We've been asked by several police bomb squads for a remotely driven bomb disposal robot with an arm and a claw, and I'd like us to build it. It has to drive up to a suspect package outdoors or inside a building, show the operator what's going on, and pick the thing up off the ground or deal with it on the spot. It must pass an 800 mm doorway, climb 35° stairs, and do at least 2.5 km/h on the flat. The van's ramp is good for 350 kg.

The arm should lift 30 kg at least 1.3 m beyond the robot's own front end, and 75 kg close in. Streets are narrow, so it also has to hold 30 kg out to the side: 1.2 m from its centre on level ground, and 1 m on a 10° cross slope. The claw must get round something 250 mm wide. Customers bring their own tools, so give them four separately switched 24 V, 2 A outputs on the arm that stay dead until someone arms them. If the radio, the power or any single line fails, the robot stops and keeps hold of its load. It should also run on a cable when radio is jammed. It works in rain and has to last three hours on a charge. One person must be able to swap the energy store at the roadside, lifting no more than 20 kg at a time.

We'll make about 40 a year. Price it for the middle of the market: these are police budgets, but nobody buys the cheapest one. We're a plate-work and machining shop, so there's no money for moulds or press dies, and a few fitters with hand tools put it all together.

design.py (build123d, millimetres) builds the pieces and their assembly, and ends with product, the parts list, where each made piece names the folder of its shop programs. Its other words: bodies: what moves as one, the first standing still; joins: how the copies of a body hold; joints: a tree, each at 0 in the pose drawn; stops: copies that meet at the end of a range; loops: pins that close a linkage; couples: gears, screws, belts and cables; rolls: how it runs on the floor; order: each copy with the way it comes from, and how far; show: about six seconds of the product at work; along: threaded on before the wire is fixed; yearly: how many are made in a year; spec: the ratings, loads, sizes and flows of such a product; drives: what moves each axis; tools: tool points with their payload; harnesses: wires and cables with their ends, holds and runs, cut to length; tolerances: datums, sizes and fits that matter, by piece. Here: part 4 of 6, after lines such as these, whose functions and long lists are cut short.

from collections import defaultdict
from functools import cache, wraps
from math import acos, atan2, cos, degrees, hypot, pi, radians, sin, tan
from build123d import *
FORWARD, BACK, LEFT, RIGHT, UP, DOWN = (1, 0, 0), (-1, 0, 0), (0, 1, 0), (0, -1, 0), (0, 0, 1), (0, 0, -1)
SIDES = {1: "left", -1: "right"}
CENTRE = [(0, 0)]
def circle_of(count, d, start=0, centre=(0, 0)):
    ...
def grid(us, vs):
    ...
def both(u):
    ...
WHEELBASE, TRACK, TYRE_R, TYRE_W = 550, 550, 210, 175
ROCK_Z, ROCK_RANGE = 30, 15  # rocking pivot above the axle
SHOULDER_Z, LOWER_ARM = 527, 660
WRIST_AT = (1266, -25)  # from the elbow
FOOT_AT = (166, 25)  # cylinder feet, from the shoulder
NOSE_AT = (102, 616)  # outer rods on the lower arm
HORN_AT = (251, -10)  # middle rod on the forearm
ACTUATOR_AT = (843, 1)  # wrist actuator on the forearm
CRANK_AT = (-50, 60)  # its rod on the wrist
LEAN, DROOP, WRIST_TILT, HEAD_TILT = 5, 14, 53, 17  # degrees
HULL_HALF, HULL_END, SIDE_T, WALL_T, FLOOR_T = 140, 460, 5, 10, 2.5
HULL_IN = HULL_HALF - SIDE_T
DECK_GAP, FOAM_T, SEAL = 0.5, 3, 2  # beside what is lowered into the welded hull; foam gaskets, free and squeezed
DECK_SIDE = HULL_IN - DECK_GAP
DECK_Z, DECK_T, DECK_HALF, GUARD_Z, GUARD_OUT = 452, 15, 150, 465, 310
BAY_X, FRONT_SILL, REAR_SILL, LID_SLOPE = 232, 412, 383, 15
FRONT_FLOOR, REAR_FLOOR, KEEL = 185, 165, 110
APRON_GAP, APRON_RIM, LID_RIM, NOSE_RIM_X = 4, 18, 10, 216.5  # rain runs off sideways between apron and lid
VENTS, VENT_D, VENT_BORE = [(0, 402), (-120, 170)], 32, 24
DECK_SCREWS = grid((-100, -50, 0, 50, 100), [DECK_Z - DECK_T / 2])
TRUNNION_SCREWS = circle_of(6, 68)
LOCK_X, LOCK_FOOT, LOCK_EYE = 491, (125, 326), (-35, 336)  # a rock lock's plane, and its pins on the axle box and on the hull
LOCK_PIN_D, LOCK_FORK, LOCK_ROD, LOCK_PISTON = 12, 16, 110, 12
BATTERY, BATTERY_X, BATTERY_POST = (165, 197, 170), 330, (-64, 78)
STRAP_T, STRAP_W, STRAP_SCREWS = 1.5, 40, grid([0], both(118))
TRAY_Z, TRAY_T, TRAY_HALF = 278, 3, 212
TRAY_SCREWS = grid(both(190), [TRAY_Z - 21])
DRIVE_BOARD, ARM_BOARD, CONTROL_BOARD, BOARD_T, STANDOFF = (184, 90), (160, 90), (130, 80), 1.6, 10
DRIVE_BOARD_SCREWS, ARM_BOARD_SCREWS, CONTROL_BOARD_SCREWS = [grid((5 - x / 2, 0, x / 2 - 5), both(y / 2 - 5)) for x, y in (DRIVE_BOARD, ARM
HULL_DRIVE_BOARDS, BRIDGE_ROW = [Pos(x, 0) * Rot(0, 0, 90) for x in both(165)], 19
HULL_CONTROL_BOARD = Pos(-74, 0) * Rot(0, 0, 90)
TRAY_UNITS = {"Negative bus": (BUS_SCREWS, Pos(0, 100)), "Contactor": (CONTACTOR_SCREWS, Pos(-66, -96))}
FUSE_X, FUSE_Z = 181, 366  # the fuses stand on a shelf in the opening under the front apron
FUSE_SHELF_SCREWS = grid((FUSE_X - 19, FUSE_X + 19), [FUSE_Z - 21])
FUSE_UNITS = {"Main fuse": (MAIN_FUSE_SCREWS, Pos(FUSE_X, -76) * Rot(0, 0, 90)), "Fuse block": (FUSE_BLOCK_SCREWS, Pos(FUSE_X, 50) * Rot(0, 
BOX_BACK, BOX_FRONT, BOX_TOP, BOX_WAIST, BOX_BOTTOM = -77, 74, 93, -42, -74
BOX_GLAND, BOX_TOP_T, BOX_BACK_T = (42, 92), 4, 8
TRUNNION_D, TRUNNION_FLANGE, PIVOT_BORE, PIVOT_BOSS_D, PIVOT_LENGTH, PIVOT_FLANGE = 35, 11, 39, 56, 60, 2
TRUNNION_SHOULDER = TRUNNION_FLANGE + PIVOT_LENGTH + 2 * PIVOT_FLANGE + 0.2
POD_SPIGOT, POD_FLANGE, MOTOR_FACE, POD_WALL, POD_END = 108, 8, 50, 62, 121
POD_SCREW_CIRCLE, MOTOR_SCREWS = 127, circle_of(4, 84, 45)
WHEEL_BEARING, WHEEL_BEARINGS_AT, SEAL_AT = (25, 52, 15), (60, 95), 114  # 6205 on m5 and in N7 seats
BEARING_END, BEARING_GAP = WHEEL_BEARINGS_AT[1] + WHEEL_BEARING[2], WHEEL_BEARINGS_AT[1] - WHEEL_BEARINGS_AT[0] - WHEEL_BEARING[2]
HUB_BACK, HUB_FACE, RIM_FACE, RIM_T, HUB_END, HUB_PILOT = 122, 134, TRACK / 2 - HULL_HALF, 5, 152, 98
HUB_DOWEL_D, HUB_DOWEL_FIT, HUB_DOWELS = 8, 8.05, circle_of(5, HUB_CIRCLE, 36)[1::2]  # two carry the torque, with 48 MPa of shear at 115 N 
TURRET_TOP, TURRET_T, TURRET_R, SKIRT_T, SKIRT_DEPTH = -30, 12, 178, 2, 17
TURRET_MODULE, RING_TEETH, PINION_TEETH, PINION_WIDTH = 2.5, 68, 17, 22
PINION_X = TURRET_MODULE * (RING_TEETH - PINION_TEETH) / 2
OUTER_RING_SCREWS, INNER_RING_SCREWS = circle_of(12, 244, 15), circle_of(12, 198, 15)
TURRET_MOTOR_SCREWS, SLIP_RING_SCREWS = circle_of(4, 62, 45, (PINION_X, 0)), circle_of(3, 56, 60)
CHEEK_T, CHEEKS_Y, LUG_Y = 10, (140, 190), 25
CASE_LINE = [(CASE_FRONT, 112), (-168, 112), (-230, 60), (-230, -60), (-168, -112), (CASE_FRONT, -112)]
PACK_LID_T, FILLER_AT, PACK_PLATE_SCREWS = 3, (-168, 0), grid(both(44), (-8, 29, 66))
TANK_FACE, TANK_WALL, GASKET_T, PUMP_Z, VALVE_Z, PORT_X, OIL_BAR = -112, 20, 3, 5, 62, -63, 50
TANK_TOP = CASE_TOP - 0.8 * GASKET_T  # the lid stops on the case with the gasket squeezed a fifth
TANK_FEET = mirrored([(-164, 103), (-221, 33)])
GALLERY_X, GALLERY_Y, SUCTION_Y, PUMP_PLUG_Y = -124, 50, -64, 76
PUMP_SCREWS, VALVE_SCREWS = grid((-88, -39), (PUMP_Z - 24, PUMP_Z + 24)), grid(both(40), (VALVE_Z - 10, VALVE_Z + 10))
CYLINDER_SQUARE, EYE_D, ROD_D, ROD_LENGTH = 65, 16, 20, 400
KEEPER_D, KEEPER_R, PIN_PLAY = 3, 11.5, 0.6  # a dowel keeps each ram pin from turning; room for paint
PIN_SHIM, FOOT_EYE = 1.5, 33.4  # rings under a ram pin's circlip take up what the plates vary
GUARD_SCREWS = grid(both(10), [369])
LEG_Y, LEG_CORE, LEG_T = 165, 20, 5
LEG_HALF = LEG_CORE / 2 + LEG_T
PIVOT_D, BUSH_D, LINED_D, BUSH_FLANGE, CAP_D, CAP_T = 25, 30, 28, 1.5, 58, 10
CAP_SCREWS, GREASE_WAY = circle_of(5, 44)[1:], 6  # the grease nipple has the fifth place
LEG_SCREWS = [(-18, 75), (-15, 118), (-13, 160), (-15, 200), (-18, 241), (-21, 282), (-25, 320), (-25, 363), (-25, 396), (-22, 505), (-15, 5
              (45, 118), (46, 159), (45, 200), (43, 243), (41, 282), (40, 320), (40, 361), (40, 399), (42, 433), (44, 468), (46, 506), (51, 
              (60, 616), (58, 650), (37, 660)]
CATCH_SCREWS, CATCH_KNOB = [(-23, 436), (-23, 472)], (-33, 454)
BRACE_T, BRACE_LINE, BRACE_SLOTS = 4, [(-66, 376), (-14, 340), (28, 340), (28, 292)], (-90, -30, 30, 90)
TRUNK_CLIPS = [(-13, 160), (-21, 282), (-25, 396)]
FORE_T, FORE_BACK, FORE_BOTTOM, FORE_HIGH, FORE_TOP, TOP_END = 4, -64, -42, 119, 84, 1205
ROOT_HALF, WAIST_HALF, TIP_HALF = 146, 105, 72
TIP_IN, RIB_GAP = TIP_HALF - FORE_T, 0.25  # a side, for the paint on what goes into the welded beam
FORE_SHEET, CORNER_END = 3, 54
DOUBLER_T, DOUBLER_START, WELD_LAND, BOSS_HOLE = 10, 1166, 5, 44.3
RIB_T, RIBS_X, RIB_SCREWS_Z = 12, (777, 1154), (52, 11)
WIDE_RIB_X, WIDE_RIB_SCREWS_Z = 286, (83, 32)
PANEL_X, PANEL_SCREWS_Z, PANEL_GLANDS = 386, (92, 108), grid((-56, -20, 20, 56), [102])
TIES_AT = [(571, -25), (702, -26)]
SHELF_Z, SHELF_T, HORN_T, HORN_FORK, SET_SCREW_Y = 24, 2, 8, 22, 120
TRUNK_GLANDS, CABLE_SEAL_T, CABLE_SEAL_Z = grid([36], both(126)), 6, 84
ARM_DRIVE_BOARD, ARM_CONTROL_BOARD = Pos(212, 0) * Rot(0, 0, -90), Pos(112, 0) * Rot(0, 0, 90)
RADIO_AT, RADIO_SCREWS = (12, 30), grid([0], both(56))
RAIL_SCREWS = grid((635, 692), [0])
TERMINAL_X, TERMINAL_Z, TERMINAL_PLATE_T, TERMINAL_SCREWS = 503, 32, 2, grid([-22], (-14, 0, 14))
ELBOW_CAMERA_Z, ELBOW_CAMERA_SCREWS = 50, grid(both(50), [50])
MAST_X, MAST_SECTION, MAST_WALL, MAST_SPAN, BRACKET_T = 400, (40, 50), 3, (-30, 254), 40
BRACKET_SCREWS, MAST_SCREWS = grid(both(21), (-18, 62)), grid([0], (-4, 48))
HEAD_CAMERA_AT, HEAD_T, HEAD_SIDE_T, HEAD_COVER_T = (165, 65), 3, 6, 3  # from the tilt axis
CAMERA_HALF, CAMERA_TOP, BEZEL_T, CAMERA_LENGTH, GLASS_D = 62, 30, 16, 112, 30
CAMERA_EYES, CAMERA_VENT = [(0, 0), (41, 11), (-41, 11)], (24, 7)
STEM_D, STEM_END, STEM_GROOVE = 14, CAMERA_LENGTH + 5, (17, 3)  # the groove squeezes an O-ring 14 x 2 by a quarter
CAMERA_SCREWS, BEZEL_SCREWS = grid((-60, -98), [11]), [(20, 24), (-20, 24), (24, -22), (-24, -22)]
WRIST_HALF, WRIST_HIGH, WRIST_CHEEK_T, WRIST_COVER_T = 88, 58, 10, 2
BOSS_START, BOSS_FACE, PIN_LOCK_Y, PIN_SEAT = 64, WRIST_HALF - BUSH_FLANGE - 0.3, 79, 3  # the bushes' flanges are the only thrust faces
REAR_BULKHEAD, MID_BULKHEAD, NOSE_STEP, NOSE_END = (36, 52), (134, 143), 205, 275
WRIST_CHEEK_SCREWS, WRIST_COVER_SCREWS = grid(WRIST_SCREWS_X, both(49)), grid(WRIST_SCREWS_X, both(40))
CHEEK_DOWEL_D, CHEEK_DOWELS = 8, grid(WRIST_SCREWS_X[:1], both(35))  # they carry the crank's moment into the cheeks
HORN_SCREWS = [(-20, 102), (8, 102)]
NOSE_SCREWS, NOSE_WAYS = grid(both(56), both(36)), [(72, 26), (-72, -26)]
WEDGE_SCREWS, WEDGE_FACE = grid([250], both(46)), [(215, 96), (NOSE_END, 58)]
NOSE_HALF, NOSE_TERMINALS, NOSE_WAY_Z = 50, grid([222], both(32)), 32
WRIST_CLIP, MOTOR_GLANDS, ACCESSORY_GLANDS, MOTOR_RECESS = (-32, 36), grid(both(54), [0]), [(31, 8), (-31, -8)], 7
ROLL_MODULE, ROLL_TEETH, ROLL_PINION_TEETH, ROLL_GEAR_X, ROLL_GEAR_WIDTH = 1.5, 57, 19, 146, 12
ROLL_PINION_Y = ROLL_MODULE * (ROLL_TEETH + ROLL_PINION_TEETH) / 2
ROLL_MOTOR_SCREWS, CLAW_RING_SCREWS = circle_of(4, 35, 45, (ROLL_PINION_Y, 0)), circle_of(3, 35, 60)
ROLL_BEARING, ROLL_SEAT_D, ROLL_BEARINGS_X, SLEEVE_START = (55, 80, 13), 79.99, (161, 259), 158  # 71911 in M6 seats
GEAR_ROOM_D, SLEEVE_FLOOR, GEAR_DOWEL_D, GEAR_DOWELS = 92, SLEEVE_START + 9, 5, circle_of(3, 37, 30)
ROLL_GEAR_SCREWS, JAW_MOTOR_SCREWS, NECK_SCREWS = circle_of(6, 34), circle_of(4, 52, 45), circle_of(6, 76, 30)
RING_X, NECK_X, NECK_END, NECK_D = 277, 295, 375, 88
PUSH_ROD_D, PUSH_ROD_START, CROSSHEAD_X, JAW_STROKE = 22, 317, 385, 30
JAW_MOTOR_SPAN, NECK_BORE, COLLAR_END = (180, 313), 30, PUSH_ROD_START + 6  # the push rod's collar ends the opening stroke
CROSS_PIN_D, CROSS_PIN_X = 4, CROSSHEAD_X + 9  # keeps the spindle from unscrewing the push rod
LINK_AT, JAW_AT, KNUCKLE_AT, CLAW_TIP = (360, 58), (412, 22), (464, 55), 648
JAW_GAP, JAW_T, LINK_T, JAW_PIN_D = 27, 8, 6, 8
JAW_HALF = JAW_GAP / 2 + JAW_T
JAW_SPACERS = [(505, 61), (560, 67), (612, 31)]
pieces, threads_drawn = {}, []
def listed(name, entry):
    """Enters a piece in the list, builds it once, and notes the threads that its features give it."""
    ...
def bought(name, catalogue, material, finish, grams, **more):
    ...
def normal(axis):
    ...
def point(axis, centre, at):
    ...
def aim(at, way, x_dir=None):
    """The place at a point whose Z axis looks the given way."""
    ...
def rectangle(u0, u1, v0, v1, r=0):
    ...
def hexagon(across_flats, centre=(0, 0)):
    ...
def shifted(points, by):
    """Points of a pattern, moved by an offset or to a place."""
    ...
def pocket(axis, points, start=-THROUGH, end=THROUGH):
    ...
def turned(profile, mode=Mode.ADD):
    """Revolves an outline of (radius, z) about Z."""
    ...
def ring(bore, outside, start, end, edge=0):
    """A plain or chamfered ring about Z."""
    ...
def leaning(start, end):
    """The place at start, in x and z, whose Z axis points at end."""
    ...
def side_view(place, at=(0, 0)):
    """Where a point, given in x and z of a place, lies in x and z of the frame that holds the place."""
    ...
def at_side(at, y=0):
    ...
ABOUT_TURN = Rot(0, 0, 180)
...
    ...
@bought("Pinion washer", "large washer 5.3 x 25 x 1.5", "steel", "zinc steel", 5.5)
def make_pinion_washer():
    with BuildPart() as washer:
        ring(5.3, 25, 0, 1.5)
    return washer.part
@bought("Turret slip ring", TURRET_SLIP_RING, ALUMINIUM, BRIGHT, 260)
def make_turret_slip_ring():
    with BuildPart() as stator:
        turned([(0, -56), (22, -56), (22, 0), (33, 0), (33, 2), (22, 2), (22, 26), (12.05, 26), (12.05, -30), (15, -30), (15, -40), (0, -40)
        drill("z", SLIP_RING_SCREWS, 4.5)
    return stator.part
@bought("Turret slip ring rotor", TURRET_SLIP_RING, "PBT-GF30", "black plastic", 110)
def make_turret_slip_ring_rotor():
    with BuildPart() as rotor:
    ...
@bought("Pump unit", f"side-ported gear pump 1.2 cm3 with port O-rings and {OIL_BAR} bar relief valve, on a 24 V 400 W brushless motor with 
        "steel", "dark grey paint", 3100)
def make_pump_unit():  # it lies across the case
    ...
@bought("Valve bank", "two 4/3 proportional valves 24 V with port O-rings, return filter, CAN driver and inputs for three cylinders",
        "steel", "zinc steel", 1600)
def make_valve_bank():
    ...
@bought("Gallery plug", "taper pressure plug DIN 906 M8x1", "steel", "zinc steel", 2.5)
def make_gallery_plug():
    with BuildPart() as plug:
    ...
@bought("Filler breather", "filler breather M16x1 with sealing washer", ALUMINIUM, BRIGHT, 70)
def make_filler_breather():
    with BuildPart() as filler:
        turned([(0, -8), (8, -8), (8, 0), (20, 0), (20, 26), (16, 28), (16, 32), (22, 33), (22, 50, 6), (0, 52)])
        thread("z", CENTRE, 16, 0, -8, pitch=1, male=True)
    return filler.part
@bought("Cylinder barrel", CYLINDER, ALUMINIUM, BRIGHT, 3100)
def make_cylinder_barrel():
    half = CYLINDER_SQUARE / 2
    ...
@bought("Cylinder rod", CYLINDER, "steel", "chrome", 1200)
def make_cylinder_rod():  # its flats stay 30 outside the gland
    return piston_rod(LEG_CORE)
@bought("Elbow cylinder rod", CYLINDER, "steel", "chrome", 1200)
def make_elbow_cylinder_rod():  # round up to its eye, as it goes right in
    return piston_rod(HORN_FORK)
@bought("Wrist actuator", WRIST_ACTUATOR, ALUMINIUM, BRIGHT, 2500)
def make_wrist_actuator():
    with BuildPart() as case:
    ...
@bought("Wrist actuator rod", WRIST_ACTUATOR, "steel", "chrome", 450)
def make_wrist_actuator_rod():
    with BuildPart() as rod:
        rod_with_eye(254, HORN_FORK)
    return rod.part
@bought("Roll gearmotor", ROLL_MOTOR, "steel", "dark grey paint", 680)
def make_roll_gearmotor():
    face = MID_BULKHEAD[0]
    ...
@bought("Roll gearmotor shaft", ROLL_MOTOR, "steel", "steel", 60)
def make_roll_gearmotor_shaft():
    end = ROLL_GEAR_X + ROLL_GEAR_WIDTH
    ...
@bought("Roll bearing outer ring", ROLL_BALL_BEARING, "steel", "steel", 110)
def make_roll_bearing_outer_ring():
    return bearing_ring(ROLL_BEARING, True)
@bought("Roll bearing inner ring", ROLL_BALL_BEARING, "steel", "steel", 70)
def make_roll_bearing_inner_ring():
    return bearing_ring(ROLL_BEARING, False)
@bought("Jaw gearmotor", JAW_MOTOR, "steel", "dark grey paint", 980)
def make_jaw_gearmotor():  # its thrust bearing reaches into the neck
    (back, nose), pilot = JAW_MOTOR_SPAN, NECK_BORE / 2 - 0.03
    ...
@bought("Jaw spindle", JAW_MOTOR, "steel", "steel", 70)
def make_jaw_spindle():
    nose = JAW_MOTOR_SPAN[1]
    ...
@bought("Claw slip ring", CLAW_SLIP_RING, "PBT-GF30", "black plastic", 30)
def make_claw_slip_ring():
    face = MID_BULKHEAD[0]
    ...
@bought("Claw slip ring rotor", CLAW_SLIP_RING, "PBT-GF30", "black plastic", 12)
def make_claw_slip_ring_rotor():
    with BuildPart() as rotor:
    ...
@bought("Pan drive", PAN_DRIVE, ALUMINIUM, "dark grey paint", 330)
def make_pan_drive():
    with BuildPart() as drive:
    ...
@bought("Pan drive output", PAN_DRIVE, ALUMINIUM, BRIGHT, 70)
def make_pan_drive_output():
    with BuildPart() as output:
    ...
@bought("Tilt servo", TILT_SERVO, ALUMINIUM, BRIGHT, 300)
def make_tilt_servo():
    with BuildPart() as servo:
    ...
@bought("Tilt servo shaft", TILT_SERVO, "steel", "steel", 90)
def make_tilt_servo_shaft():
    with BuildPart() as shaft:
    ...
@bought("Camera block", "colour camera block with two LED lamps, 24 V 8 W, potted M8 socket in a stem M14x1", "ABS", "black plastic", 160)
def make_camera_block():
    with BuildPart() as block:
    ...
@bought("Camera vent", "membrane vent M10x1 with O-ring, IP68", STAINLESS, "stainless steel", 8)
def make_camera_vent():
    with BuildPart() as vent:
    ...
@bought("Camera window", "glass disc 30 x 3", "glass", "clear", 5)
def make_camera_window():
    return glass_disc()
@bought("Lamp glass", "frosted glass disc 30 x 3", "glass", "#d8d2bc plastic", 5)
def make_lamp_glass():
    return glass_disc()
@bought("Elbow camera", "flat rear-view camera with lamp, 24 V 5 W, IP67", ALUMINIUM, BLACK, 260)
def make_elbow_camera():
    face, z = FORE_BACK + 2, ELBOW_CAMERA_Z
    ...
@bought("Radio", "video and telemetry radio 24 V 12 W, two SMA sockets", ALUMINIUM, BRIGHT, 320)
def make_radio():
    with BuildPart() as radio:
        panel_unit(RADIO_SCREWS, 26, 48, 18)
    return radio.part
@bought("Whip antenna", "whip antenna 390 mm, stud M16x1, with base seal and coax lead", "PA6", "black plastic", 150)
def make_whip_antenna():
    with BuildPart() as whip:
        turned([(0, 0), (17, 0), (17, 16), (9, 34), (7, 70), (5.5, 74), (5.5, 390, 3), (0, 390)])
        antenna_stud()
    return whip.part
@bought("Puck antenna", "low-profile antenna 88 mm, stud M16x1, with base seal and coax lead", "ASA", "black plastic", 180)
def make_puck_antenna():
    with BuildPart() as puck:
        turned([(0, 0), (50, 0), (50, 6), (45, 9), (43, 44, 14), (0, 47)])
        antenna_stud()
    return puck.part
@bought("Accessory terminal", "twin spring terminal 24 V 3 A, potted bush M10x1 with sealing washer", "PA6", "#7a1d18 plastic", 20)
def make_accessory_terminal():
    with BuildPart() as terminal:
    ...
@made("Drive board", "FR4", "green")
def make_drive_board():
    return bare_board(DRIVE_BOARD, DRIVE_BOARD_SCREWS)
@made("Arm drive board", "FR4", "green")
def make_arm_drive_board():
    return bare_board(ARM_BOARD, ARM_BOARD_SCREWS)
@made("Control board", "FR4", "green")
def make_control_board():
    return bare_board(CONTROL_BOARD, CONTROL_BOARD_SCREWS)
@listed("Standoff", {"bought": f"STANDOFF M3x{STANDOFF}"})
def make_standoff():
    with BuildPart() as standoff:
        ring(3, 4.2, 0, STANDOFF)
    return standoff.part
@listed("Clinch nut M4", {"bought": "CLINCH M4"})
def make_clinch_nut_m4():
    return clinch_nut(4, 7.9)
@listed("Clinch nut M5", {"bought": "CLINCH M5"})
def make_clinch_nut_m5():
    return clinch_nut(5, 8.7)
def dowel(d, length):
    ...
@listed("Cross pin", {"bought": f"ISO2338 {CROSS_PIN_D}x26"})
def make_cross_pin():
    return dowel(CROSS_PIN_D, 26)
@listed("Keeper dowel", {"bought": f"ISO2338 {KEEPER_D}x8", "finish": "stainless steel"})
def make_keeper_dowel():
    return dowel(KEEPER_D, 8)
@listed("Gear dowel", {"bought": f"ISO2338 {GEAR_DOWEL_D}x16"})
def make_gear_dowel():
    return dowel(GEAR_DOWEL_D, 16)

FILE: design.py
@listed("Cheek dowel", {"bought": f"ISO2338 {CHEEK_DOWEL_D}x20", "finish": "stainless steel"})
def make_cheek_dowel():
    return dowel(CHEEK_DOWEL_D, 20)


@listed("Hub dowel", {"bought": f"ISO2338 {HUB_DOWEL_D}x18", "finish": "stainless steel"})
def make_hub_dowel():
    return dowel(HUB_DOWEL_D, 18)


def o_ring(bore, cord):
    with BuildPart() as seal:
        Torus((bore + cord) / 2, cord / 2)
    return seal.part


@listed("Stem O-ring", {"bought": f"ORING {STEM_D}x2"})
def make_stem_o_ring():
    return o_ring(STEM_D, 2)


@listed("Trunnion O-ring", {"bought": "ORING 47x2.5"})
def make_trunnion_o_ring():  # round the bush's flange, it keeps the tyres' spray out of the pivot
    return o_ring(47, 2.5)


SCREW_STANDARDS = {"Cap": "ISO4762", "Button": "ISO7380", "Countersunk": "ISO10642"}
CAP_HEADS, BUTTON_HEADS = {3: 5.5, 4: 7, 5: 8.5, 6: 10, 8: 13, 10: 16}, {4: 7.6, 5: 9.5, 6: 10.5}
CAP_KEYS, SMALL_KEYS = {3: 2.5, 4: 3, 5: 4, 6: 5, 8: 6, 10: 8}, {4: 2.5, 5: 3, 6: 4, 8: 5, 10: 6}


@cache
def make_screw(kind, d, length):
    r = d / 2
    if kind == "Cap":
        big, top = CAP_HEADS[d] / 2, d
        head = [(r, 0), (big, 0), (big, 0.9 * d), (big - 0.08 * d, top)]
    elif kind == "Button":
        big, top = BUTTON_HEADS[d] / 2, 0.55 * d
        head = [(r, 0), (big, 0), (big, 0.08 * d), (0.8 * big, 0.36 * d), (0.44 * big, top)]
    else:
        top, head = 0, [(r, -0.62 * d), (1.12 * d, 0)]
    with BuildPart() as screw:
        turned([(0, -length), (0.76 * r, -length), (r, 0.12 * d - length), *head, (0, top)])
        pocket("z", hexagon((CAP_KEYS if kind == "Cap" else SMALL_KEYS)[d]), top - 0.45 * d, top)
    return screw.part


def set_screw(length):
    with BuildPart() as screw:
        ring(0, 8, -length, 0, 0.8)
        pocket("z", hexagon(4), -3, 0)
    return screw.part


@listed("Set screw", {"bought": "ISO4026 M8x8"})
def make_set_screw():
    return set_screw(8)


@listed("Pin lock screw", {"bought": "ISO4026 M8x12", "finish": "stainless steel", "lock": "thread lock"})
def make_pin_lock_screw():
    return set_screw(12)


def circlip(bore, outside, t):
    with BuildPart() as clip:
        ring(bore, outside, 0, t)
        pocket("z", rectangle(0, outside, -bore / 12, bore / 12))
    return clip.part


@bought("Circlip 8", "circlip DIN 471 8x0.8", "stainless spring steel 301", "stainless steel", 0.2, flexible=True)
def make_circlip_8():
    return circlip(7.6, 11.5, 0.8)


@bought("Circlip 12", "circlip DIN 471 12x1", "stainless spring steel 301", "stainless steel", 0.5, flexible=True)
def make_circlip_12():
    return circlip(11.5, 17, 1)


@bought("Circlip 16", "circlip DIN 471 16x1", "stainless spring steel 301", "stainless steel", 0.7, flexible=True)
def make_circlip_16():
    return circlip(15.2, 21, 1)


@bought("Circlip 25", "circlip DIN 471 25x1.2", "spring steel", "blackened steel", 2, flexible=True)
def make_circlip_25():
    return circlip(23.9, 30, 1.2)


@bought("Bore circlip 52", "circlip DIN 472 52x2", "spring steel", "blackened steel", 8, flexible=True)
def make_bore_circlip_52():
    return circlip(45.6, 55, 2)


# ---------------------------------------------------------------- Putting it together
places, bodies = defaultdict(list), defaultdict(list, hull=[])
joins, joints, stops, loops, couples, drives, wheels = [], [], [], [], [], [], []


def spot(frame, at=(0, 0, 0)):
    return [round(v, 3) for v in (frame * Pos(*at)).position]


def heading(frame, way):
    return [round(v, 6) for v in ((frame * Pos(*way)).position - frame.position).normalized()]

class Bench:
    """A sub-assembly: it places copies in its frame, and keeps the steps in which they go on."""

    def __init__(self, name, body, frame, steps=None):
        self.name, self.body, self.frame, self.steps = name, body, frame, [] if steps is None else steps

    def within(self, frame, body=None):
        """The same sub-assembly, seen from another frame."""
        return Bench(self.name, body or self.body, frame, self.steps)

    def copy(self, piece, at, body):
        places[piece].append(self.frame * at)
        name = f"{piece}-{len(places[piece])}"
        bodies[body or self.body].append(name)
        return name

    def step(self, names, way, travel):
        """way: where the copies come from, or a list of straight moves from their place outward."""
        if isinstance(way, list):
            course = {"path": [[v * hypot(*move) for v in heading(self.frame, move)] for move in way]}
        else:
            course = {"from": heading(self.frame, way), "travel": travel}
        self.steps.append({"put": names, **course})
        return names

    def put(self, piece, at=Location(), way=UP, travel=60, body=None, **joined):
        """One copy; weld=[...], press=[...] and the like name what it is joined to."""
        name = self.copy(piece, at, body)
        joins.extend([name, other, how] for how, others in joined.items() for other in others)
        return self.step([name], way, travel)[0]

    def several(self, piece, ats, way=UP, travel=60, body=None):
        return self.step([self.copy(piece, at, body) for at in ats], way, travel)

    def unit(self, fixed, moving, moving_body, at=Location(), way=UP, travel=60, shift=Location()):
        """The fixed and the moving part of a bought unit."""
        return self.step([self.copy(fixed, at, None), self.copy(moving, at * shift, moving_body)], way, travel)

    def screws(self, kind, d, length, axis, centres, face, side=1, body=None, travel=None):
        """Screws whose heads bear on the given face and look along the axis, or against it."""
        piece, way = f"{kind} screw M{d}x{length}", normal(axis) * side
        pieces[piece] = {"bought": f"{SCREW_STANDARDS[kind]} M{d}x{length}", "finish": "stainless steel", "lock": "thread lock"}
        return self.several(piece, [aim(point(axis, c, face), way) for c in centres], way, travel or length + 12, body)

    def clinch(self, sheet, d, axis, centres, face, side):
        """Self-clinching nuts, pressed into the given face of a sheet that is too thin to tap."""
        way = normal(axis) * side
        joins.extend([nut, sheet, "press"] for nut in self.several(f"Clinch nut M{d}", [aim(point(axis, c, face), way) for c in centres], way, 12))

    def pause(self):
        """Keeps a place in the order for steps that are listed with the wiring."""
        self.steps.append([])
        return Bench(self.name, self.body, self.frame, self.steps[-1])

    def order(self):
        return [step for entry in self.steps for step in (entry if isinstance(entry, list) else [entry])]

    def add(self, other, way=UP, travel=100):
        self.steps.append({"group": other.name, "steps": other.steps})
        self.step([f"@{other.name}"], way, travel)


def joint(name, kind, on, moves, frame, at, axis, limits=None, **more):
    joints.append({"name": name, "type": kind, "on": on, "moves": moves, "at": spot(frame, at), "axis": heading(frame, axis),
                   **({"range": limits} if limits else {}), **more})


def loop(first, second, frame, at, axis):
    loops.append({"between": [first, second], "at": spot(frame, at), "axis": heading(frame, axis)})


def drive(name, by, rated, peak, speed):
    drives.append({"joint": name, "by": by, "rated": rated, "peak": peak, "speed": speed, "brake": True})


ORIGIN = (0, 0, 0)


def fit_pin(bench, piece, clip, grip, middle, way, body=None, path=None, keeper=None, from_below=False):
    """A headed pin from the given side and its circlip from the other. A ram's pin has shims, and a dowel through its head into the plate that keeps it."""
    head = aim(Vector(middle) + Vector(way) * grip / 2, way, keeper and BACK)
    pin = bench.put(piece, head, path or way, grip + 8, body)
    if keeper:
        grip += PIN_SHIM
        bench.put("Pin shim", head * Pos(0, 0, -grip), [tuple(Vector(way) * -7), *[(0, 0, -90)] * from_below], body=body)
    bench.put(clip, head * Pos(0, 0, -grip - PIN_PLAY - 0.1) * Rot(180, 0, 0), -Vector(way), 8, body, snap=[pin])
    if keeper:
        bench.put("Keeper dowel", head * Pos(KEEPER_R, 0, -4.5), path or way, 12, body, press=[keeper])


def fit_ram(bench, name, case, rod, foot, eye, y, lifts, way, travel, turn=Location(), gland=280):
    """A cylinder, actuator or damper between its foot on the bench's body and its eye on another."""
    at, length = Pos(0, y) * leaning(foot, eye) * turn, hypot(eye[0] - foot[0], eye[1] - foot[1])
    parts = bench.within(bench.frame, name).unit(case, rod, f"{name} rod", at, way, travel, Pos(0, 0, length))
    joint(f"{name} swing", "hinge", bench.body, name, bench.frame, at_side(foot, y), LEFT)
    joint(f"{name} stroke", "slide", name, f"{name} rod", bench.frame * at, (0, 0, gland), UP)
    loop(f"{name} rod", lifts, bench.frame, at_side(eye, y), LEFT)
    rams[name] = (parts, bench.frame * at)
    return parts


def fit_board(bench, piece, screws, at, sheet, under):
    """A board on standoffs that are pressed into the sheet whose underside is given."""
    centres = shifted(screws, at)
    joins.extend([standoff, sheet, "press"] for standoff in bench.several("Standoff", [Pos(*c, under) for c in centres], UP, 15))
    board = bench.put(piece, Pos(0, 0, under + STANDOFF) * at)
    bench.screws("Cap", 3, 8, "z", centres, under + STANDOFF + BOARD_T)
    return board


def unit_sheet(bench, piece, z, side_screws, units):
    """A sheet between the hull's sides, with the clinch nuts for itself and its units."""
    sheet = bench.put(piece)
    for side in SIDES:
        bench.clinch(sheet, 5, "y", side_screws, side * (DECK_SIDE - TRAY_T), -side)
    bench.clinch(sheet, 4, "z", unit_screws(units), z - TRAY_T, -1)
    return sheet


def fit_units(bench, z, side_screws, units):
    """Screws the units to their sheet, and that into the hull."""
    for piece, (_, at) in units.items():
        bench.put(piece, Pos(0, 0, z) * at)
    bench.screws("Button", 4, 8, "z", unit_screws(units), z + 3)
    robot.add(bench, UP, 240)
    for side in SIDES:
        robot.screws("Button", 5, 12, "y", side_screws, side * HULL_HALF, side)


def weld_with_nuts(bench, piece, nuts, way, travel, others):
    """A sheet that gets its clinch nuts on the press before it is welded in."""
    press = Bench(piece.lower(), bench.body, bench.frame)
    sheet = press.put(piece, weld=others)
    for row in nuts:
        press.clinch(sheet, *row)
    bench.add(press, way, travel)
    return sheet


def side_nuts(side):
    """The clinch nuts inside a forearm side: for the mast bracket, the terminal plate and the tool holders."""
    return [(5, "y", shifted(BRACKET_SCREWS, (MAST_X, 0)), side * WAIST_IN, -side), (4, terminal_face(side), TERMINAL_SCREWS, -FORE_T, -1),
            *[(4, face, CENTRE, -FORE_T, -1) for face in tool_faces(side)]]


def camera_unit(name, body, frame):
    bench = Bench(name, body, frame)
    bench.put("Camera housing")
    bench.block = bench.put("Camera block", way=FORWARD, travel=120)
    bench.put("Stem O-ring", aim((STEM_GROOVE[1] / 2 - CAMERA_LENGTH, 0, 0), BACK), BACK, 15)
    bench.put("Stem nut", aim((-CAMERA_LENGTH, 0, 0), BACK), BACK, 15)
    bench.put("Camera vent", aim(point("x", CAMERA_VENT, -CAMERA_LENGTH), BACK), BACK, 20)
    bench.put("Camera gasket", way=FORWARD)
    front = Bench(f"{name} bezel", body, frame)
    bezel = front.put("Camera bezel")
    for glass, eye in zip(("Camera window", "Lamp glass", "Lamp glass"), CAMERA_EYES):
        front.put(glass, aim(point("x", eye, -6), FORWARD), BACK, glue=[bezel])
    bench.add(front, FORWARD)
    bench.screws("Cap", 3, 20, "x", BEZEL_SCREWS, -3)
    return bench


def screw_camera(bench, camera, t=HEAD_T, kind="Button", length=12):
    for side in SIDES:
        bench.within(camera.frame, camera.body).screws(kind, 5, length, "y", CAMERA_SCREWS, side * (CAMERA_HALF + t), side)


def wheel_module(name, carrier, frame):
    """Pod, bearings, seal, stub axle and gearmotor; Z points outward, and the motor's lead lies toward X."""
    bench, body = Bench(f"{name} module", carrier, frame), f"{name} wheel"
    pod = bench.put("Drive pod")
    first = bench.unit("Wheel bearing outer ring", "Wheel bearing inner ring", body, Pos(0, 0, WHEEL_BEARINGS_AT[0]))
    bench.put("Bearing spacer", Pos(0, 0, WHEEL_BEARINGS_AT[0] + WHEEL_BEARING[2]))
    bench.put("Inner spacer", Pos(0, 0, WHEEL_BEARINGS_AT[0] + WHEEL_BEARING[2]), body=body)
    second = bench.unit("Wheel bearing outer ring", "Wheel bearing inner ring", body, Pos(0, 0, WHEEL_BEARINGS_AT[1]))
    bench.put("Bore circlip 52", Pos(0, 0, BEARING_END + 0.1), snap=[pod])
    bench.put("Lip seal", Pos(0, 0, SEAL_AT), press=[pod])
    joins.extend([bearing[0], pod, "press"] for bearing in (first, second))
    stub = Bench(f"{name} stub axle", body, frame)
    axle = stub.put("Stub axle", press=[first[1], second[1]])
    for at in HUB_DOWELS:
        stub.put("Hub dowel", Pos(*at, HUB_FACE - 10), press=[axle])
    bench.add(stub)
    bench.put("Circlip 25", Pos(0, 0, WHEEL_BEARINGS_AT[0] - 1.35), DOWN, 80, body, snap=[axle])
    bench.motor = bench.unit("Wheel gearmotor", "Wheel gearmotor output", body, way=DOWN, travel=70)
    bench.screws("Cap", 6, 20, "z", MOTOR_SCREWS, POD_WALL)
    joint(body, "hinge", carrier, body, Pos(frame.position) * HULL, ORIGIN, LEFT)
    drive(body, bench.motor, 66, 115, 240)  # a 35 degree stair asks 59 N m; a turn on the spot 64 at the ends and 83 in the middle
    modules[name] = bench
    return bench


def fit_wheel_module(bench, name, side, z, lead_angle):
    at = aim((0, side * HULL_HALF, z), (0, side, 0), (cos(radians(lead_angle)), 0, sin(radians(lead_angle))))
    bench.add(wheel_module(name, bench.body, bench.frame * at), (0, side, 0), 300)
    bench.within(bench.frame * at).screws("Cap", 6, 16, "z", circle_of(6, POD_SCREW_CIRCLE), POD_FLANGE)


modules, rams = {}, {}
robot = Bench("robot", "hull", HULL)

# Hull: MAG welded, as the axle boxes are
hull_floor = robot.put("Hull floor")
for x, z in ((BATTERY_X, FRONT_FLOOR), (-BATTERY_X, REAR_FLOOR)):
    robot.clinch(hull_floor, 5, "z", shifted(STRAP_SCREWS, (x, 0)), z, -1)
hull_sides = [robot.put("Hull side", Pos(0, side * (HULL_HALF - SIDE_T / 2)), (0, side, 0), weld=[hull_floor]) for side in SIDES]
ENDS, SILLS = {"front": HULL, "rear": HULL * ABOUT_TURN}, (FRONT_SILL, REAR_SILL)
for (end, frame), sill in zip(ENDS.items(), SILLS):
    end_wall = robot.within(frame).put(f"Hull {end} wall", Pos(HULL_END, 0), FORWARD, weld=[hull_floor, *hull_sides])
    robot.within(frame).put("Lock fork", way=FORWARD, weld=[end_wall])
    robot.within(frame).put("Apron rim", apron_slope(sill).location, weld=hull_sides)
for at in (FRONT_BAY, FRONT_BAY * Pos(NOSE_RIM_X, 0), REAR_BAY):
    robot.within(HULL * at).put("Lid rim", weld=hull_sides)
for side, plate in zip(SIDES, hull_sides):
    robot.put("Deck ledge", Pos(0, side * (HULL_IN - SIDE_T / 2)), weld=[plate])
robot.put("Mudguard", way=LEFT, weld=hull_sides[:1])
robot.put("Mudguard", ABOUT_TURN, RIGHT, weld=hull_sides[1:])
for side, hand in SIDES.items():
    robot.several("Hull vent", [aim(at_side(at, side * HULL_HALF), (0, side, 0), DOWN) for at in VENTS], (0, side, 0), 20)
    robot.several("Vent nut", [aim(at_side(at, side * HULL_IN), (0, -side, 0), FORWARD) for at in VENTS], (0, -side, 0), 20)
    fit_wheel_module(robot, f"middle {hand}", side, TYRE_R, 90)

# End axles. Both are locked whenever the wheels stand or the current is off, so that the robot stands on its whole 1100 x 550 of wheels.
# On the move only the leading one is freed, and then only while the arm's moment is under 500 N m; the other keeps the hull upright on a kerb.
for end, frame in ENDS.items():
    wall = robot.within(frame)
    pivot = aim((HULL_END, 0, TYRE_R + ROCK_Z), FORWARD)
    wall.put("Trunnion", pivot, FORWARD)
    wall.screws("Cap", 8, 20, "x", shifted(TRUNNION_SCREWS, (0, TYRE_R + ROCK_Z)), HULL_END - WALL_T, -1)
    box = Bench(f"{end} axle box", f"{end} axle", frame * Pos(WHEELBASE, 0, TYRE_R))
    back_plate = box.put("Axle back plate")
    pivot_boss = box.put("Pivot boss", aim((BOX_BACK, 0, ROCK_Z), FORWARD), FORWARD, weld=[back_plate])
    end_plates = [box.put("Axle end plate", Pos(0, side * (HULL_HALF - SIDE_T / 2)), (0, side, 0), weld=[back_plate]) for side in SIDES]
    front_plate = box.put("Axle front plate", way=FORWARD, weld=end_plates)
    top_plate = box.put("Axle top plate", weld=[back_plate, front_plate, *end_plates])
    for side, plate in zip(SIDES, (top_plate, back_plate)):
        box.within(frame).put("Lock lug", Pos(LOCK_X + side * (LOCK_FORK + WALL_T) / 2, 0), weld=[plate, end_plates[0]])
    box.put("Axle pan", way=DOWN, weld=end_plates)
    box.put("Small gland", aim((*BOX_GLAND, BOX_TOP - BOX_TOP_T), DOWN), [(0, 0, -45), (0, -40, 0), (60, 0, 0)])
    box.put("Pivot bush", aim((BOX_BACK, 0, ROCK_Z), FORWARD), BACK, press=[pivot_boss])
    box.put("Pivot bush", aim((BOX_BACK + PIVOT_LENGTH, 0, ROCK_Z), BACK), FORWARD, 130, press=[pivot_boss])
    box.put("Trunnion O-ring", aim((BOX_BACK - PIVOT_FLANGE / 2, 0, ROCK_Z), FORWARD), BACK, 20)
    wall.add(box, FORWARD)
    wall.put("Thrust washer", pivot * Pos(0, 0, TRUNNION_SHOULDER), FORWARD, 120)
    wall.put("Locknut", pivot * Pos(0, 0, TRUNNION_SHOULDER + 3), FORWARD, 120)
    for side in SIDES:
        fit_wheel_module(robot.within(box.frame, box.body), f"{end} {SIDES[side if end == 'front' else -side]}", side, 0, 30)
    across = robot.within(frame * Pos(LOCK_X, 0) * Rot(0, 0, 90), box.body)
    lock = fit_ram(across, f"{end} lock", "Rock lock", "Rock lock rod", LOCK_FOOT, LOCK_EYE, 0, "hull", UP, 60, gland=100)
    for at, body in ((LOCK_FOOT, box.body), (LOCK_EYE, "hull")):
        fit_pin(across, "Lock pin", "Circlip 12", LOCK_GRIP, at_side(at), RIGHT, body)
    joint(f"{end} rock", "hinge", "hull", box.body, box.frame, (BOX_BACK + PIVOT_LENGTH / 2, 0, ROCK_Z), FORWARD, [-ROCK_RANGE, ROCK_RANGE], holds_by=lock)
    stops += [{"joint": f"{end} rock", "at": side * ROCK_RANGE, "between": lock} for side in SIDES]

# Electronics tray and fuse shelf
tray = Bench("electronics", "hull", HULL)
tray_sheet = unit_sheet(tray, "Electronics tray", TRAY_Z, TRAY_SCREWS, TRAY_UNITS)
for at in HULL_DRIVE_BOARDS:
    tray.put("Heat pad", Pos(0, 0, TRAY_Z) * at, glue=[tray_sheet])
front_board, rear_board = [fit_board(tray, "Drive board", DRIVE_BOARD_SCREWS, at, tray_sheet, TRAY_Z - TRAY_T) for at in HULL_DRIVE_BOARDS]
hull_control = fit_board(tray, "Control board", CONTROL_BOARD_SCREWS, HULL_CONTROL_BOARD, tray_sheet, TRAY_Z - TRAY_T)
fit_units(tray, TRAY_Z, TRAY_SCREWS, TRAY_UNITS)
hull_mounts = robot.pause()
fuses = Bench("fuses", "hull", HULL)
fuse_shelf = unit_sheet(fuses, "Fuse shelf", FUSE_Z, FUSE_SHELF_SCREWS, FUSE_UNITS)
fit_units(fuses, FUSE_Z, FUSE_SHELF_SCREWS, FUSE_UNITS)

# Deck with the turret drive
deck, on_deck = Bench("deck", "hull", HULL), Pos(0, 0, DECK_Z)
deck.put("Deck plate")
turret_motor = deck.unit("Turret gearmotor", "Turret gearmotor shaft", "turret pinion", Pos(PINION_X, 0, DECK_Z - DECK_T), DOWN)
deck.screws("Countersunk", 6, 25, "z", TURRET_MOTOR_SCREWS, DECK_Z)
deck.put("Turret pinion", Pos(PINION_X, 0, DECK_Z + 3), body="turret pinion")
deck.put("Pinion washer", Pos(PINION_X, 0, DECK_Z + 3 + PINION_WIDTH), body="turret pinion")
deck.screws("Button", 5, 12, "z", [(PINION_X, 0)], DECK_Z + 4.5 + PINION_WIDTH, body="turret pinion")
deck.unit("Turret slip ring", "Turret slip ring rotor", "turret", on_deck, travel=100)
deck.screws("Button", 4, 8, "z", SLIP_RING_SCREWS, DECK_Z + 2)
deck.unit("Slewing outer ring", "Slewing inner ring", "turret", on_deck)
deck.screws("Cap", 8, 30, "z", OUTER_RING_SCREWS, DECK_Z - DECK_T, -1)
robot.add(deck, UP, 200)
robot.several("Deck shim", [Pos(0, y) for y in both(DECK_SIDE + DECK_GAP / 2)])
for side in SIDES:
    robot.screws("Cap", 6, 16, "y", DECK_SCREWS, side * HULL_HALF, side)

# Turret: MAG welded, its pin holes reamed in line afterwards
table = Bench("turret table", "turret", TURRET)
turret_plate = table.put("Turret plate")
table.put("Turret skirt", Pos(0, 0, TURRET_TOP - TURRET_T), DOWN, weld=[turret_plate])
lugs = {side: table.put("Cylinder lug", Pos(0, side * LUG_Y), weld=[turret_plate]) for side in SIDES}
cheeks = {side: [table.put("Turret cheek", Pos(0, side * y), weld=[turret_plate]) for y in CHEEKS_Y] for side in SIDES}
pack_case = table.put("Pack case", weld=[turret_plate])
table.put("Pack front", travel=120, weld=[pack_case])
table.put("Pack plate", way=BACK, weld=[pack_case])
table.screws("Button", 4, 8, "x", PACK_PLATE_SCREWS, CASE_LINE[2][0] - WALL_T, -1)
turret = robot.within(TURRET, "turret")
turret.add(table)
turret.screws("Countersunk", 8, 25, "z", INNER_RING_SCREWS, TURRET_TOP)
turret.put("Rotor seal", Pos(0, 0, TURRET_TOP), glue=[turret_plate])
pack = Bench("power pack", "turret", TURRET)
pack.put("Oil tank")
pack.several("Gallery plug", [Pos(GALLERY_X, y, TANK_TOP - 0.5) for y in both(GALLERY_Y)])
pack.put("Gallery plug", aim((TANK_FACE + 0.5, GALLERY_Y, PUMP_Z), FORWARD), FORWARD)
pack.put("Pump unit", way=FORWARD)
pack.screws("Cap", 5, 70, "x", PUMP_SCREWS, TANK_FACE + 60)
pack.put("Valve bank", way=FORWARD)
pack.screws("Cap", 5, 45, "x", VALVE_SCREWS, TANK_FACE + 35)
turret.add(pack, UP, 130)
turret.screws("Cap", 5, 25, "z", TANK_FEET, TURRET_TOP - TURRET_T, -1, travel=30)
joint("turret", "hinge", "hull", "turret", HULL, (0, 0, DECK_Z + 18), UP, [-360, 360])
joint("turret pinion", "hinge", "hull", "turret pinion", HULL, (PINION_X, 0, DECK_Z - DECK_T), UP)
couples.append({"follows": "turret pinion", "drive": "turret", "ratio": RING_TEETH / PINION_TEETH, "between": ["Turret pinion-1", "Slewing inner ring-1"]})
drive("turret", turret_motor, 280, 420, 15)

# Lower arm: the brace is welded to the inner plates, and each leg is screwed together round its core. Then the pivots and pin holes are reamed in line
# through both legs; each bush is pressed through a plate into the core, and so dowels the two.
legs, outer_plates = Bench("lower arm", "lower arm", LOWER), {}
brace = legs.put("Leg brace")
inner_plates = {side: legs.put("Leg plate", Pos(0, side * (LEG_Y - LEG_HALF + LEG_T / 2)), (0, side, 0), weld=[brace]) for side in SIDES}
for side in SIDES:
    out, inward, inner, outer = (0, side, 0), (0, -side, 0), side * (LEG_Y - LEG_HALF), side * (LEG_Y + LEG_HALF)
    core = legs.put("Leg core", Pos(0, side * LEG_Y), out)
    for row in SIDES:
        legs.screws("Button", 5, 12, "y", [p for p in LEG_SCREWS if p not in TRUNK_CLIPS and row * (p[1] - BRACE_LINE[1][1]) > 0], inner, -side)
    outer_plates[side] = legs.put("Leg plate", Pos(0, outer - side * LEG_T / 2), out)
    legs.screws("Button", 5, 12, "y", LEG_SCREWS, outer, side)
    legs.put("Leg catch", Pos(0, outer + side * 1.5), out)
    legs.screws("Button", 5, 16, "y", CATCH_SCREWS, outer + side * 3, side)
    legs.put("Catch knob", aim(at_side(CATCH_KNOB, outer + side * 3), out), out, 30)
    for bush, z in (("Arm bush", 0), ("Lined bush", LOWER_ARM)):
        legs.put(bush, aim((0, outer, z), inward), out, 30, press=[core, outer_plates[side]])
        legs.put(bush, aim((0, inner, z), out), inward, 30, press=[core, inner_plates[side]])
    legs.several("Trunk clip", [aim(at_side(at, inner), inward, FORWARD) for at in TRUNK_CLIPS], inward, 20)
    legs.screws("Button", 5, 12, "y", TRUNK_CLIPS, inner - side, -side)
turret.add(legs, UP, 150)
for side in SIDES:
    turret.several("Leg shim", [aim((0, side * LEG_Y + face * (LEG_HALF + BUSH_FLANGE), 0), (0, face, 0)) for face in SIDES], BACK, 110)
    cap = Bench(f"{SIDES[side]} shoulder pin", "turret", TURRET * aim((0, side * (CHEEKS_Y[1] + CHEEK_T / 2), 0), (0, side, 0), UP))
    cap.put("Shoulder pin")
    cap.put("Gallery plug", aim((0, 0, -SHOULDER_PIN), DOWN), DOWN)
    cap.put("Grease nipple", aim((CAP_D / 2, 0, CAP_T / 2), FORWARD), FORWARD)
    turret.add(cap, (0, side, 0), 70)
    turret.within(cap.frame).screws("Countersunk", 4, 20, "z", CAP_SCREWS, CAP_T)
joint("shoulder", "hinge", "turret", "lower arm", TURRET, ORIGIN, LEFT, [LEAN - 60, LEAN + 30])

# Forearm: TIG welded from the horns outward, with 5183 filler as all of the arm
beam = Bench("forearm", "forearm", FORE)
elbow_tube = beam.put("Elbow tube", aim(ORIGIN, LEFT, UP))
horns = [beam.put("Elbow horn", Pos(0, side * (HORN_FORK + HORN_T) / 2), FORWARD, weld=[elbow_tube]) for side in SIDES]
wide_rib = beam.put("Wide rib", Pos(WIDE_RIB_X, 0), FORWARD, weld=horns)
fore_floor = beam.put("Forearm floor", way=DOWN, travel=100, weld=[*horns, wide_rib])
shelf = weld_with_nuts(beam, "Board shelf", [(4, "z", shifted(RADIO_SCREWS, RADIO_AT), SHELF_Z, -1)], UP, 110, [*horns, wide_rib, fore_floor])
fore_sides = [weld_with_nuts(beam, f"Forearm {hand} side", side_nuts(side), (0, side, 0), 60, [elbow_tube, fore_floor, shelf, wide_rib])
              for side, hand in SIDES.items()]
corners = [beam.put("Forearm corner", Pos(0, side * (ROOT_IN - FORE_SHEET / 2)), travel=100, weld=[plate]) for side, plate in zip(SIDES, fore_sides)]
fore_back = beam.put("Forearm back", way=BACK, weld=[*corners, fore_floor])
beam.put("Bay rim", weld=[fore_back, wide_rib, *corners, *fore_sides])
doublers = [beam.put("Wrist doubler", Pos(0, side * (TIP_IN - DOUBLER_T / 2)), travel=130, weld=[plate]) for side, plate in zip(SIDES, fore_sides)]
fore_top = weld_with_nuts(beam, "Forearm top", [(5, "z", RAIL_SCREWS, FORE_TOP - FORE_SHEET, -1)], UP, 60, fore_sides + doublers)
WRIST_SEATS = [aim(at_side(WRIST_AT), (0, side, 0), (-1, 0, -1)) for side in SIDES]
for side, seat, plate, doubler in zip(SIDES, WRIST_SEATS, fore_sides, doublers):
    beam.put("Wrist boss", seat, (0, side, 0), weld=[plate, doubler])
ribs = beam.several("Forearm rib", [Pos(x, 0) for x in RIBS_X], DOWN, 190)
beam.several("Forearm tie", [aim(at_side(at), LEFT) for at in TIES_AT], [(230, 0, 0), (0, 0, -90)])
beam.put("Socket panel", Pos(PANEL_X, 0))
for side in SIDES:
    beam.screws("Button", 5, 12, "y", [p for p in FORE_SIDE_SCREWS if p[0] > PANEL_X], side * TIP_HALF, side)
    beam.screws("Button", 5, 12, "y", [p for p in FORE_SIDE_SCREWS if p[0] <= PANEL_X], side * WAIST_HALF, side)
    beam.put("Mast bracket", Pos(MAST_X, side * WAIST_HALF) * Rot(0, 0, 90 - 90 * side), (0, side, 0))
    beam.screws("Button", 5, 16, "y", shifted(BRACKET_SCREWS, (MAST_X, 0)), side * (WAIST_HALF + 8), side)
    for face in tool_faces(side):
        beam.screws("Button", 4, 8, face, CENTRE, 0)
    beam.put("Terminal plate", terminal_face(side).location, terminal_face(side).z_dir)
    beam.screws("Button", 4, 8, terminal_face(side), TERMINAL_SCREWS, TERMINAL_PLATE_T)
    beam.put("Accessory terminal", terminal_face(side).offset(TERMINAL_PLATE_T).location * Rot(0, 0, 90), terminal_face(side).z_dir)
    beam.put("Terminal nut", terminal_face(side).offset(-FORE_T - 3).location, [tuple(terminal_face(side).z_dir * -12), (-55, -side * 40, 0), (0, 0, -120)])
beam.screws("Button", 5, 12, "z", grid(RIBS_X, both(36)), FORE_TOP)
beam.put("Accessory rail", Pos(0, 0, FORE_TOP))
beam.screws("Button", 5, 16, "z", RAIL_SCREWS, FORE_TOP + 9)
GLAND_SEATS = [aim(point("x", at, PANEL_X + RIB_T / 2), FORWARD) for at in PANEL_GLANDS]
beam.put("Cable gland", GLAND_SEATS[1], FORWARD, 30)
beam.put("Arming switch", GLAND_SEATS[2], FORWARD, 40)
beam.several("Blanking plug", GLAND_SEATS[::3], FORWARD, 30)
beam.put("Cable seal", Pos(WIDE_RIB_X + RIB_T / 2, 0), [(20, 0, 0), (0, 0, 80)], glue=[wide_rib])
beam.several("Trunk gland", [aim((*at, SHELF_Z), DOWN) for at in TRUNK_GLANDS], DOWN, 90)
for side, at in zip(SIDES, TRUNK_GLANDS):
    beam.put("Trunk gland nut", Pos(*at, SHELF_Z + SHELF_T), [(0, 0, 20), (0, -side * 40, 0), (0, 0, 90)])
beam.put("Small gland", aim((BAY_ENDS[0], 0, ELBOW_CAMERA_Z), FORWARD), [(30, 0, 0), (0, 0, 100)])
beam.put("Elbow camera", way=BACK)
beam.screws("Button", 5, 12, "x", ELBOW_CAMERA_SCREWS, FORE_BACK - 1, -1)
arm_board = fit_board(beam, "Arm drive board", ARM_BOARD_SCREWS, ARM_DRIVE_BOARD, shelf, SHELF_Z)
arm_control = fit_board(beam, "Control board", CONTROL_BOARD_SCREWS, ARM_CONTROL_BOARD, shelf, SHELF_Z)
beam.put("Radio", Pos(*RADIO_AT, SHELF_Z + SHELF_T))
beam.screws("Button", 4, 8, "z", shifted(RADIO_SCREWS, RADIO_AT), SHELF_Z + SHELF_T + 3)
forearm = robot.within(FORE, "forearm")
forearm.add(beam)
forearm.put("Elbow shaft", aim(ORIGIN, LEFT), LEFT, 380)
forearm.put("Set screw", aim((0, SET_SCREW_Y, -PIVOT_D / 2 - 7.97), DOWN), DOWN)
for side in SIDES:
    forearm.put("Leg shim", aim((0, side * ELBOW_END, 0), (0, -side, 0)), (0, side, 0))
    forearm.put("Elbow cap", aim((0, side * ELBOW_END, 0), (0, side, 0)), (0, side, 0))
    forearm.screws("Countersunk", 10, 25, "y", CENTRE, side * (ELBOW_END + CAP_T), side)
# The middle cylinder stands on the turret, so the elbow's travel moves with the shoulder: -8 to 41 stowed, -50 to 8 at full reach. The controller
# works it out from the transducers and keeps the wrist off the chassis; the range is given for one place of the shoulder
joint("elbow", "hinge", "lower arm", "forearm", FORE, ORIGIN, LEFT, [-38, 41], after={"shoulder": -6})


def pin_foot(y, way, keeper):
    turret.several("Eye shim", [aim(at_side(FOOT_AT, y + face * FOOT_EYE / 2), (0, face, 0)) for face in SIDES], FORWARD, 40)
    fit_pin(turret, "Foot pin", "Circlip 16", FOOT_GRIP, at_side(FOOT_AT, y), way, keeper=keeper)


# Cylinders: the ports of the outer two face the middle. Each pushes 9.8 kN and pulls 8.2 kN; 30 kg in the claw asks 9.1 kN at most.
# Oil: tank, strainer, pump, gallery in the tank's wall, valve bank, hoses, cylinders, and back through the bank to the tank.
# Their "brake" is the counterbalance valves in their ports
NOSE_EYE, HORN_EYE = side_view(LOWER_ON_TURRET, NOSE_AT), side_view(FORE_ON_TURRET, HORN_AT)
fit_ram(turret, "elbow cylinder", "Cylinder barrel", "Elbow cylinder rod", FOOT_AT, HORN_EYE, 0, "forearm",
        [(110, 0, -11), (0, 0, -70), (400, 0, -110)], 0, ABOUT_TURN)
pin_foot(0, LEFT, lugs[1])
fit_pin(forearm, "Horn pin", "Circlip 16", HORN_GRIP, at_side(HORN_AT), LEFT, path=[(0, 46, 0), (0, 0, -90)], keeper=horns[0], from_below=True)
guard = robot.within(rams["elbow cylinder"][1] * ABOUT_TURN, "elbow cylinder")
guard.put("Cylinder guard", way=FORWARD)
guard.screws("Button", 4, 8, "x", GUARD_SCREWS, CYLINDER_SQUARE / 2 + 2)
for side, hand in SIDES.items():
    fit_ram(turret, f"{hand} cylinder", "Cylinder barrel", "Cylinder rod", FOOT_AT, NOSE_EYE, side * LEG_Y, "lower arm", FORWARD, 90, Rot(0, 0, 90 + 90 * side))
    pin_foot(side * LEG_Y, (0, side, 0), cheeks[side][1])
    fit_pin(robot.within(LOWER, "lower arm"), "Rod pin", "Circlip 16", ROD_GRIP, at_side(NOSE_AT, side * LEG_Y), (0, side, 0), keeper=outer_plates[side],
            from_below=True)
hose_mounts = robot.pause()
drive("shoulder", rams["left cylinder"][0], 1400, 1900, 5)  # both outer cylinders on one valve, of which one is named
drive("elbow", rams["elbow cylinder"][0], 1100, 1700, 6)  # the torque changes with the rod's lever

# Claw: sleeve, jaw motor, neck and push rod
ON_AXIS = aim(ORIGIN, FORWARD)
neck = Bench("neck", "claw", WRIST)
claw_neck = neck.put("Claw neck")
push_rod = neck.put("Push rod", ON_AXIS, BACK, 120, "crosshead")
jaw_motor = neck.unit("Jaw gearmotor", "Jaw spindle", "jaw spindle", ON_AXIS, BACK, 80)
neck.screws("Cap", 4, 12, "x", JAW_MOTOR_SCREWS, NECK_X - 5, -1)
neck.put("Roll sleeve", ON_AXIS, BACK, 130)
neck.screws("Cap", 5, 20, "x", NECK_SCREWS, RING_X + 7, -1)
crosshead = neck.put("Crosshead", way=FORWARD, body="crosshead")

neck.put("Cross pin", Pos(CROSS_PIN_X, 0, -13), body="crosshead", press=[crosshead])

# Roll drive on its bulkhead
roll = Bench("roll drive", "wrist", WRIST)
PINION_AXIS = Pos(0, ROLL_PINION_Y) * ON_AXIS
roll.put("Motor bulkhead")
roll_motor = roll.unit("Roll gearmotor", "Roll gearmotor shaft", "roll pinion", PINION_AXIS, BACK)
roll.screws("Countersunk", 4, 20, "x", ROLL_MOTOR_SCREWS, MID_BULKHEAD[1])
roll.put("Roll pinion", PINION_AXIS, FORWARD, body="roll pinion")
roll.put("Circlip 12", PINION_AXIS * Pos(0, 0, ROLL_GEAR_X + ROLL_GEAR_WIDTH + 0.05), FORWARD, body="roll pinion", snap=[roll_motor[1]])
roll.unit("Claw slip ring", "Claw slip ring rotor", "claw", ON_AXIS, BACK)
roll.screws("Button", 4, 8, "x", CLAW_RING_SCREWS, MID_BULKHEAD[0] - 2, -1)

# Wrist
crank = Bench("crank", "wrist", WRIST)
rear_bulkhead = crank.put("Rear bulkhead")
cranks = [crank.put("Wrist crank", Pos(0, side * (HORN_FORK + HORN_T) / 2), BACK, weld=[rear_bulkhead]) for side in SIDES]
crank.put("Camera cable clip", aim(point("x", WRIST_CLIP, REAR_BULKHEAD[0]), BACK, RIGHT), BACK)
crank.screws("Button", 5, 8, "x", [WRIST_CLIP], REAR_BULKHEAD[0] - 1, -1)
wrist_glands = [crank.put(gland, aim(point("x", at, REAR_BULKHEAD[0]), BACK), BACK, 120)
                for gland, at in zip(("Cable gland", "Motor gland", "Cable gland", "Cable gland"), MOTOR_GLANDS + ACCESSORY_GLANDS)]
jaw_gland, *accessory_glands = wrist_glands[1:]
hand = Bench("wrist", "wrist", WRIST)
wrist_nose = hand.put("Wrist nose")
roll_bearings = [hand.unit("Roll bearing outer ring", "Roll bearing inner ring", "claw", ON_AXIS * Pos(0, 0, x), way)
                 for x, way in zip(ROLL_BEARINGS_X, (BACK, FORWARD))]
joins += [[race, seat, "press"] for bearing in roll_bearings for race, seat in zip(bearing, (wrist_nose, "Roll sleeve-1"))]
hand.add(neck, FORWARD, 140)
for at in GEAR_DOWELS:
    hand.put("Gear dowel", ON_AXIS * Pos(*at, SLEEVE_START - 8), BACK, body="claw", press=["Roll sleeve-1"])
hand.put("Roll shim", ON_AXIS * Pos(0, 0, ROLL_BEARINGS_X[0]), BACK, body="claw")
hand.put("Roll gear", ON_AXIS, BACK, body="claw")
hand.screws("Countersunk", 4, 20, "x", ROLL_GEAR_SCREWS, ROLL_GEAR_X, -1, "claw")
hand.add(roll, BACK)
hand.screws("Cap", 6, 20, "x", NOSE_SCREWS, MID_BULKHEAD[0], -1)
nose_terminals, wedge_terminals = hand.several("Accessory terminal", [Pos(*at, WRIST_HIGH) * Rot(0, 0, 90) for at in NOSE_TERMINALS]), []
for side in SIDES:
    wedge = Bench(f"{SIDES[side]} wedge", "wrist", WRIST * Rot(90 - 90 * side, 0, 0))
    wedge.put("Terminal wedge", glue=[wrist_nose])  # bedded in sealant
    wedge_terminals.append(wedge.put("Accessory terminal", WEDGE_SEAT.location, WEDGE_SEAT.z_dir))
    wedge.put("Terminal nut", WEDGE_SEAT.offset(-8).location, -WEDGE_SEAT.z_dir)
    hand.add(wedge, (0, side, 0))
    hand.screws("Cap", 4, 12, "y", WEDGE_SCREWS, side * (NOSE_HALF + 5), side)
for side in SIDES:
    cheek = Bench(f"{SIDES[side]} cheek", "wrist", WRIST)
    plate = cheek.put("Wrist cheek", Pos(0, side * (WRIST_HALF + WRIST_CHEEK_T / 2)))
    cheek.put("Lined bush", aim((0, side * WRIST_HALF, 0), (0, side, 0)), (0, -side, 0), press=[plate])
    cheek.put("Wrist wall", Rot(90 - 90 * side, 0, 0), (0, -side, 0), glue=[plate])
    cheek.put("Wrist horn", Pos(0, side * (WRIST_HALF - 5)), (0, -side, 0))
    cheek.screws("Button", 5, 16, "y", HORN_SCREWS, side * (WRIST_HALF - 10), -side)
    hand.add(cheek, (0, side, 0))
    if side > 0:
        hand.add(crank, [(-10, 0, 0), (0, -10, 0), (-200, 0, 0)])
    for at in CHEEK_DOWELS:
        hand.put("Cheek dowel", aim(at_side(at, side * (WRIST_HALF + WRIST_CHEEK_T)), (0, -side, 0)), (0, side, 0), 30, press=[rear_bulkhead])
    hand.screws("Button", 6, 20, "y", WRIST_CHEEK_SCREWS, side * (WRIST_HALF + WRIST_CHEEK_T), side)

# Jaws: two plates plug-welded to three spacers
for side in SIDES:
    flip, name = Rot(90 - 90 * side, 0, 0), SIDES[side]
    jaw = Bench(f"{name} jaw", f"{name} jaw", WRIST * flip)
    lower_plate = jaw.put("Jaw plate", Pos(0, 0, JAW_T / 2 - JAW_HALF))
    spacers = [jaw.put("Jaw spacer", Pos(*at), weld=[lower_plate]) for at in JAW_SPACERS]
    jaw.put("Jaw plate", Pos(0, 0, JAW_HALF - JAW_T / 2), weld=spacers)
    claw = hand.within(WRIST * flip, "claw")
    claw.add(jaw, LEFT)
    fit_pin(hand, "Crosshead pin", "Circlip 8", 2 * JAW_HALF, (JAW_AT[0], side * JAW_AT[1], 0), UP, "crosshead")
    link_angle = degrees(atan2(KNUCKLE_AT[1] - LINK_AT[1], KNUCKLE_AT[0] - LINK_AT[0]))
    for level in SIDES:
        claw.put("Claw link", Pos(*LINK_AT, level * LINK_Z) * Rot(0, 0, link_angle), (0, 0, level), body=f"{name} link")
    for x, y in (LINK_AT, KNUCKLE_AT):
        fit_pin(hand, "Link pin", "Circlip 8", 2 * LINK_Z + LINK_T, (x, side * y, 0), UP, f"{name} link")
    joint(f"{name} jaw", "hinge", "crosshead", f"{name} jaw", claw.frame, (*JAW_AT, 0), UP)
    joint(f"{name} link", "hinge", "claw", f"{name} link", claw.frame, (*LINK_AT, 0), UP)
    loop(f"{name} link", f"{name} jaw", claw.frame, (*KNUCKLE_AT, 0), UP)

wrist = robot.within(WRIST, "wrist")
wrist.add(hand, (1, 0, 1), 200)
# The cheeks are lined up on a bar through their bushes' seats when their dowel holes are reamed.
for seat in WRIST_SEATS:
    pivot = forearm.within(FORE * seat)
    pivot.put("Wrist pin")
    pivot.put("Pin lock screw", aim((PIVOT_D / 2 - PIN_SEAT + 12, 0, PIN_LOCK_Y), FORWARD), FORWARD, 120)
fit_ram(forearm, "wrist actuator", "Wrist actuator", "Wrist actuator rod", ACTUATOR_AT, side_view(WRIST_ON_FORE, CRANK_AT), 0, "wrist", (-0.6, 0, -1), 260)
forearm.several("Actuator spacer", [aim(at_side(ACTUATOR_AT, side * 30.3), (0, side, 0)) for side in SIDES], DOWN, 100)
forearm.put("Actuator shaft", aim(at_side(ACTUATOR_AT), LEFT), LEFT, 160)
for side in SIDES:
    forearm.put("Actuator cap", aim(at_side(ACTUATOR_AT, side * TIP_HALF), (0, side, 0)), (0, side, 0))
    forearm.screws("Countersunk", 6, 16, "y", [ACTUATOR_AT], side * (TIP_HALF + 5), side)
fit_pin(wrist, "Horn pin", "Circlip 16", HORN_GRIP, at_side(CRANK_AT), LEFT, keeper=cranks[0])
joint("wrist", "hinge", "forearm", "wrist", WRIST, ORIGIN, LEFT, [-20 - WRIST_TILT, 95 - WRIST_TILT])
joint("claw roll", "hinge", "wrist", "claw", WRIST, (230, 0, 0), FORWARD)
joint("roll pinion", "hinge", "wrist", "roll pinion", WRIST, (MID_BULKHEAD[0], ROLL_PINION_Y, 0), FORWARD)
joint("jaws", "slide", "claw", "crosshead", WRIST, (NECK_END, 0, 0), FORWARD, [0, JAW_STROKE])
joint("jaw spindle", "hinge", "claw", "jaw spindle", WRIST, (JAW_MOTOR_SPAN[1] - 9, 0, 0), FORWARD)
stops.append({"joint": "jaws", "at": JAW_STROKE, "between": [push_rod, claw_neck]})
couples.append({"follows": "roll pinion", "drive": "claw roll", "ratio": -ROLL_TEETH / ROLL_PINION_TEETH, "between": ["Roll pinion-1", "Roll gear-1"]})
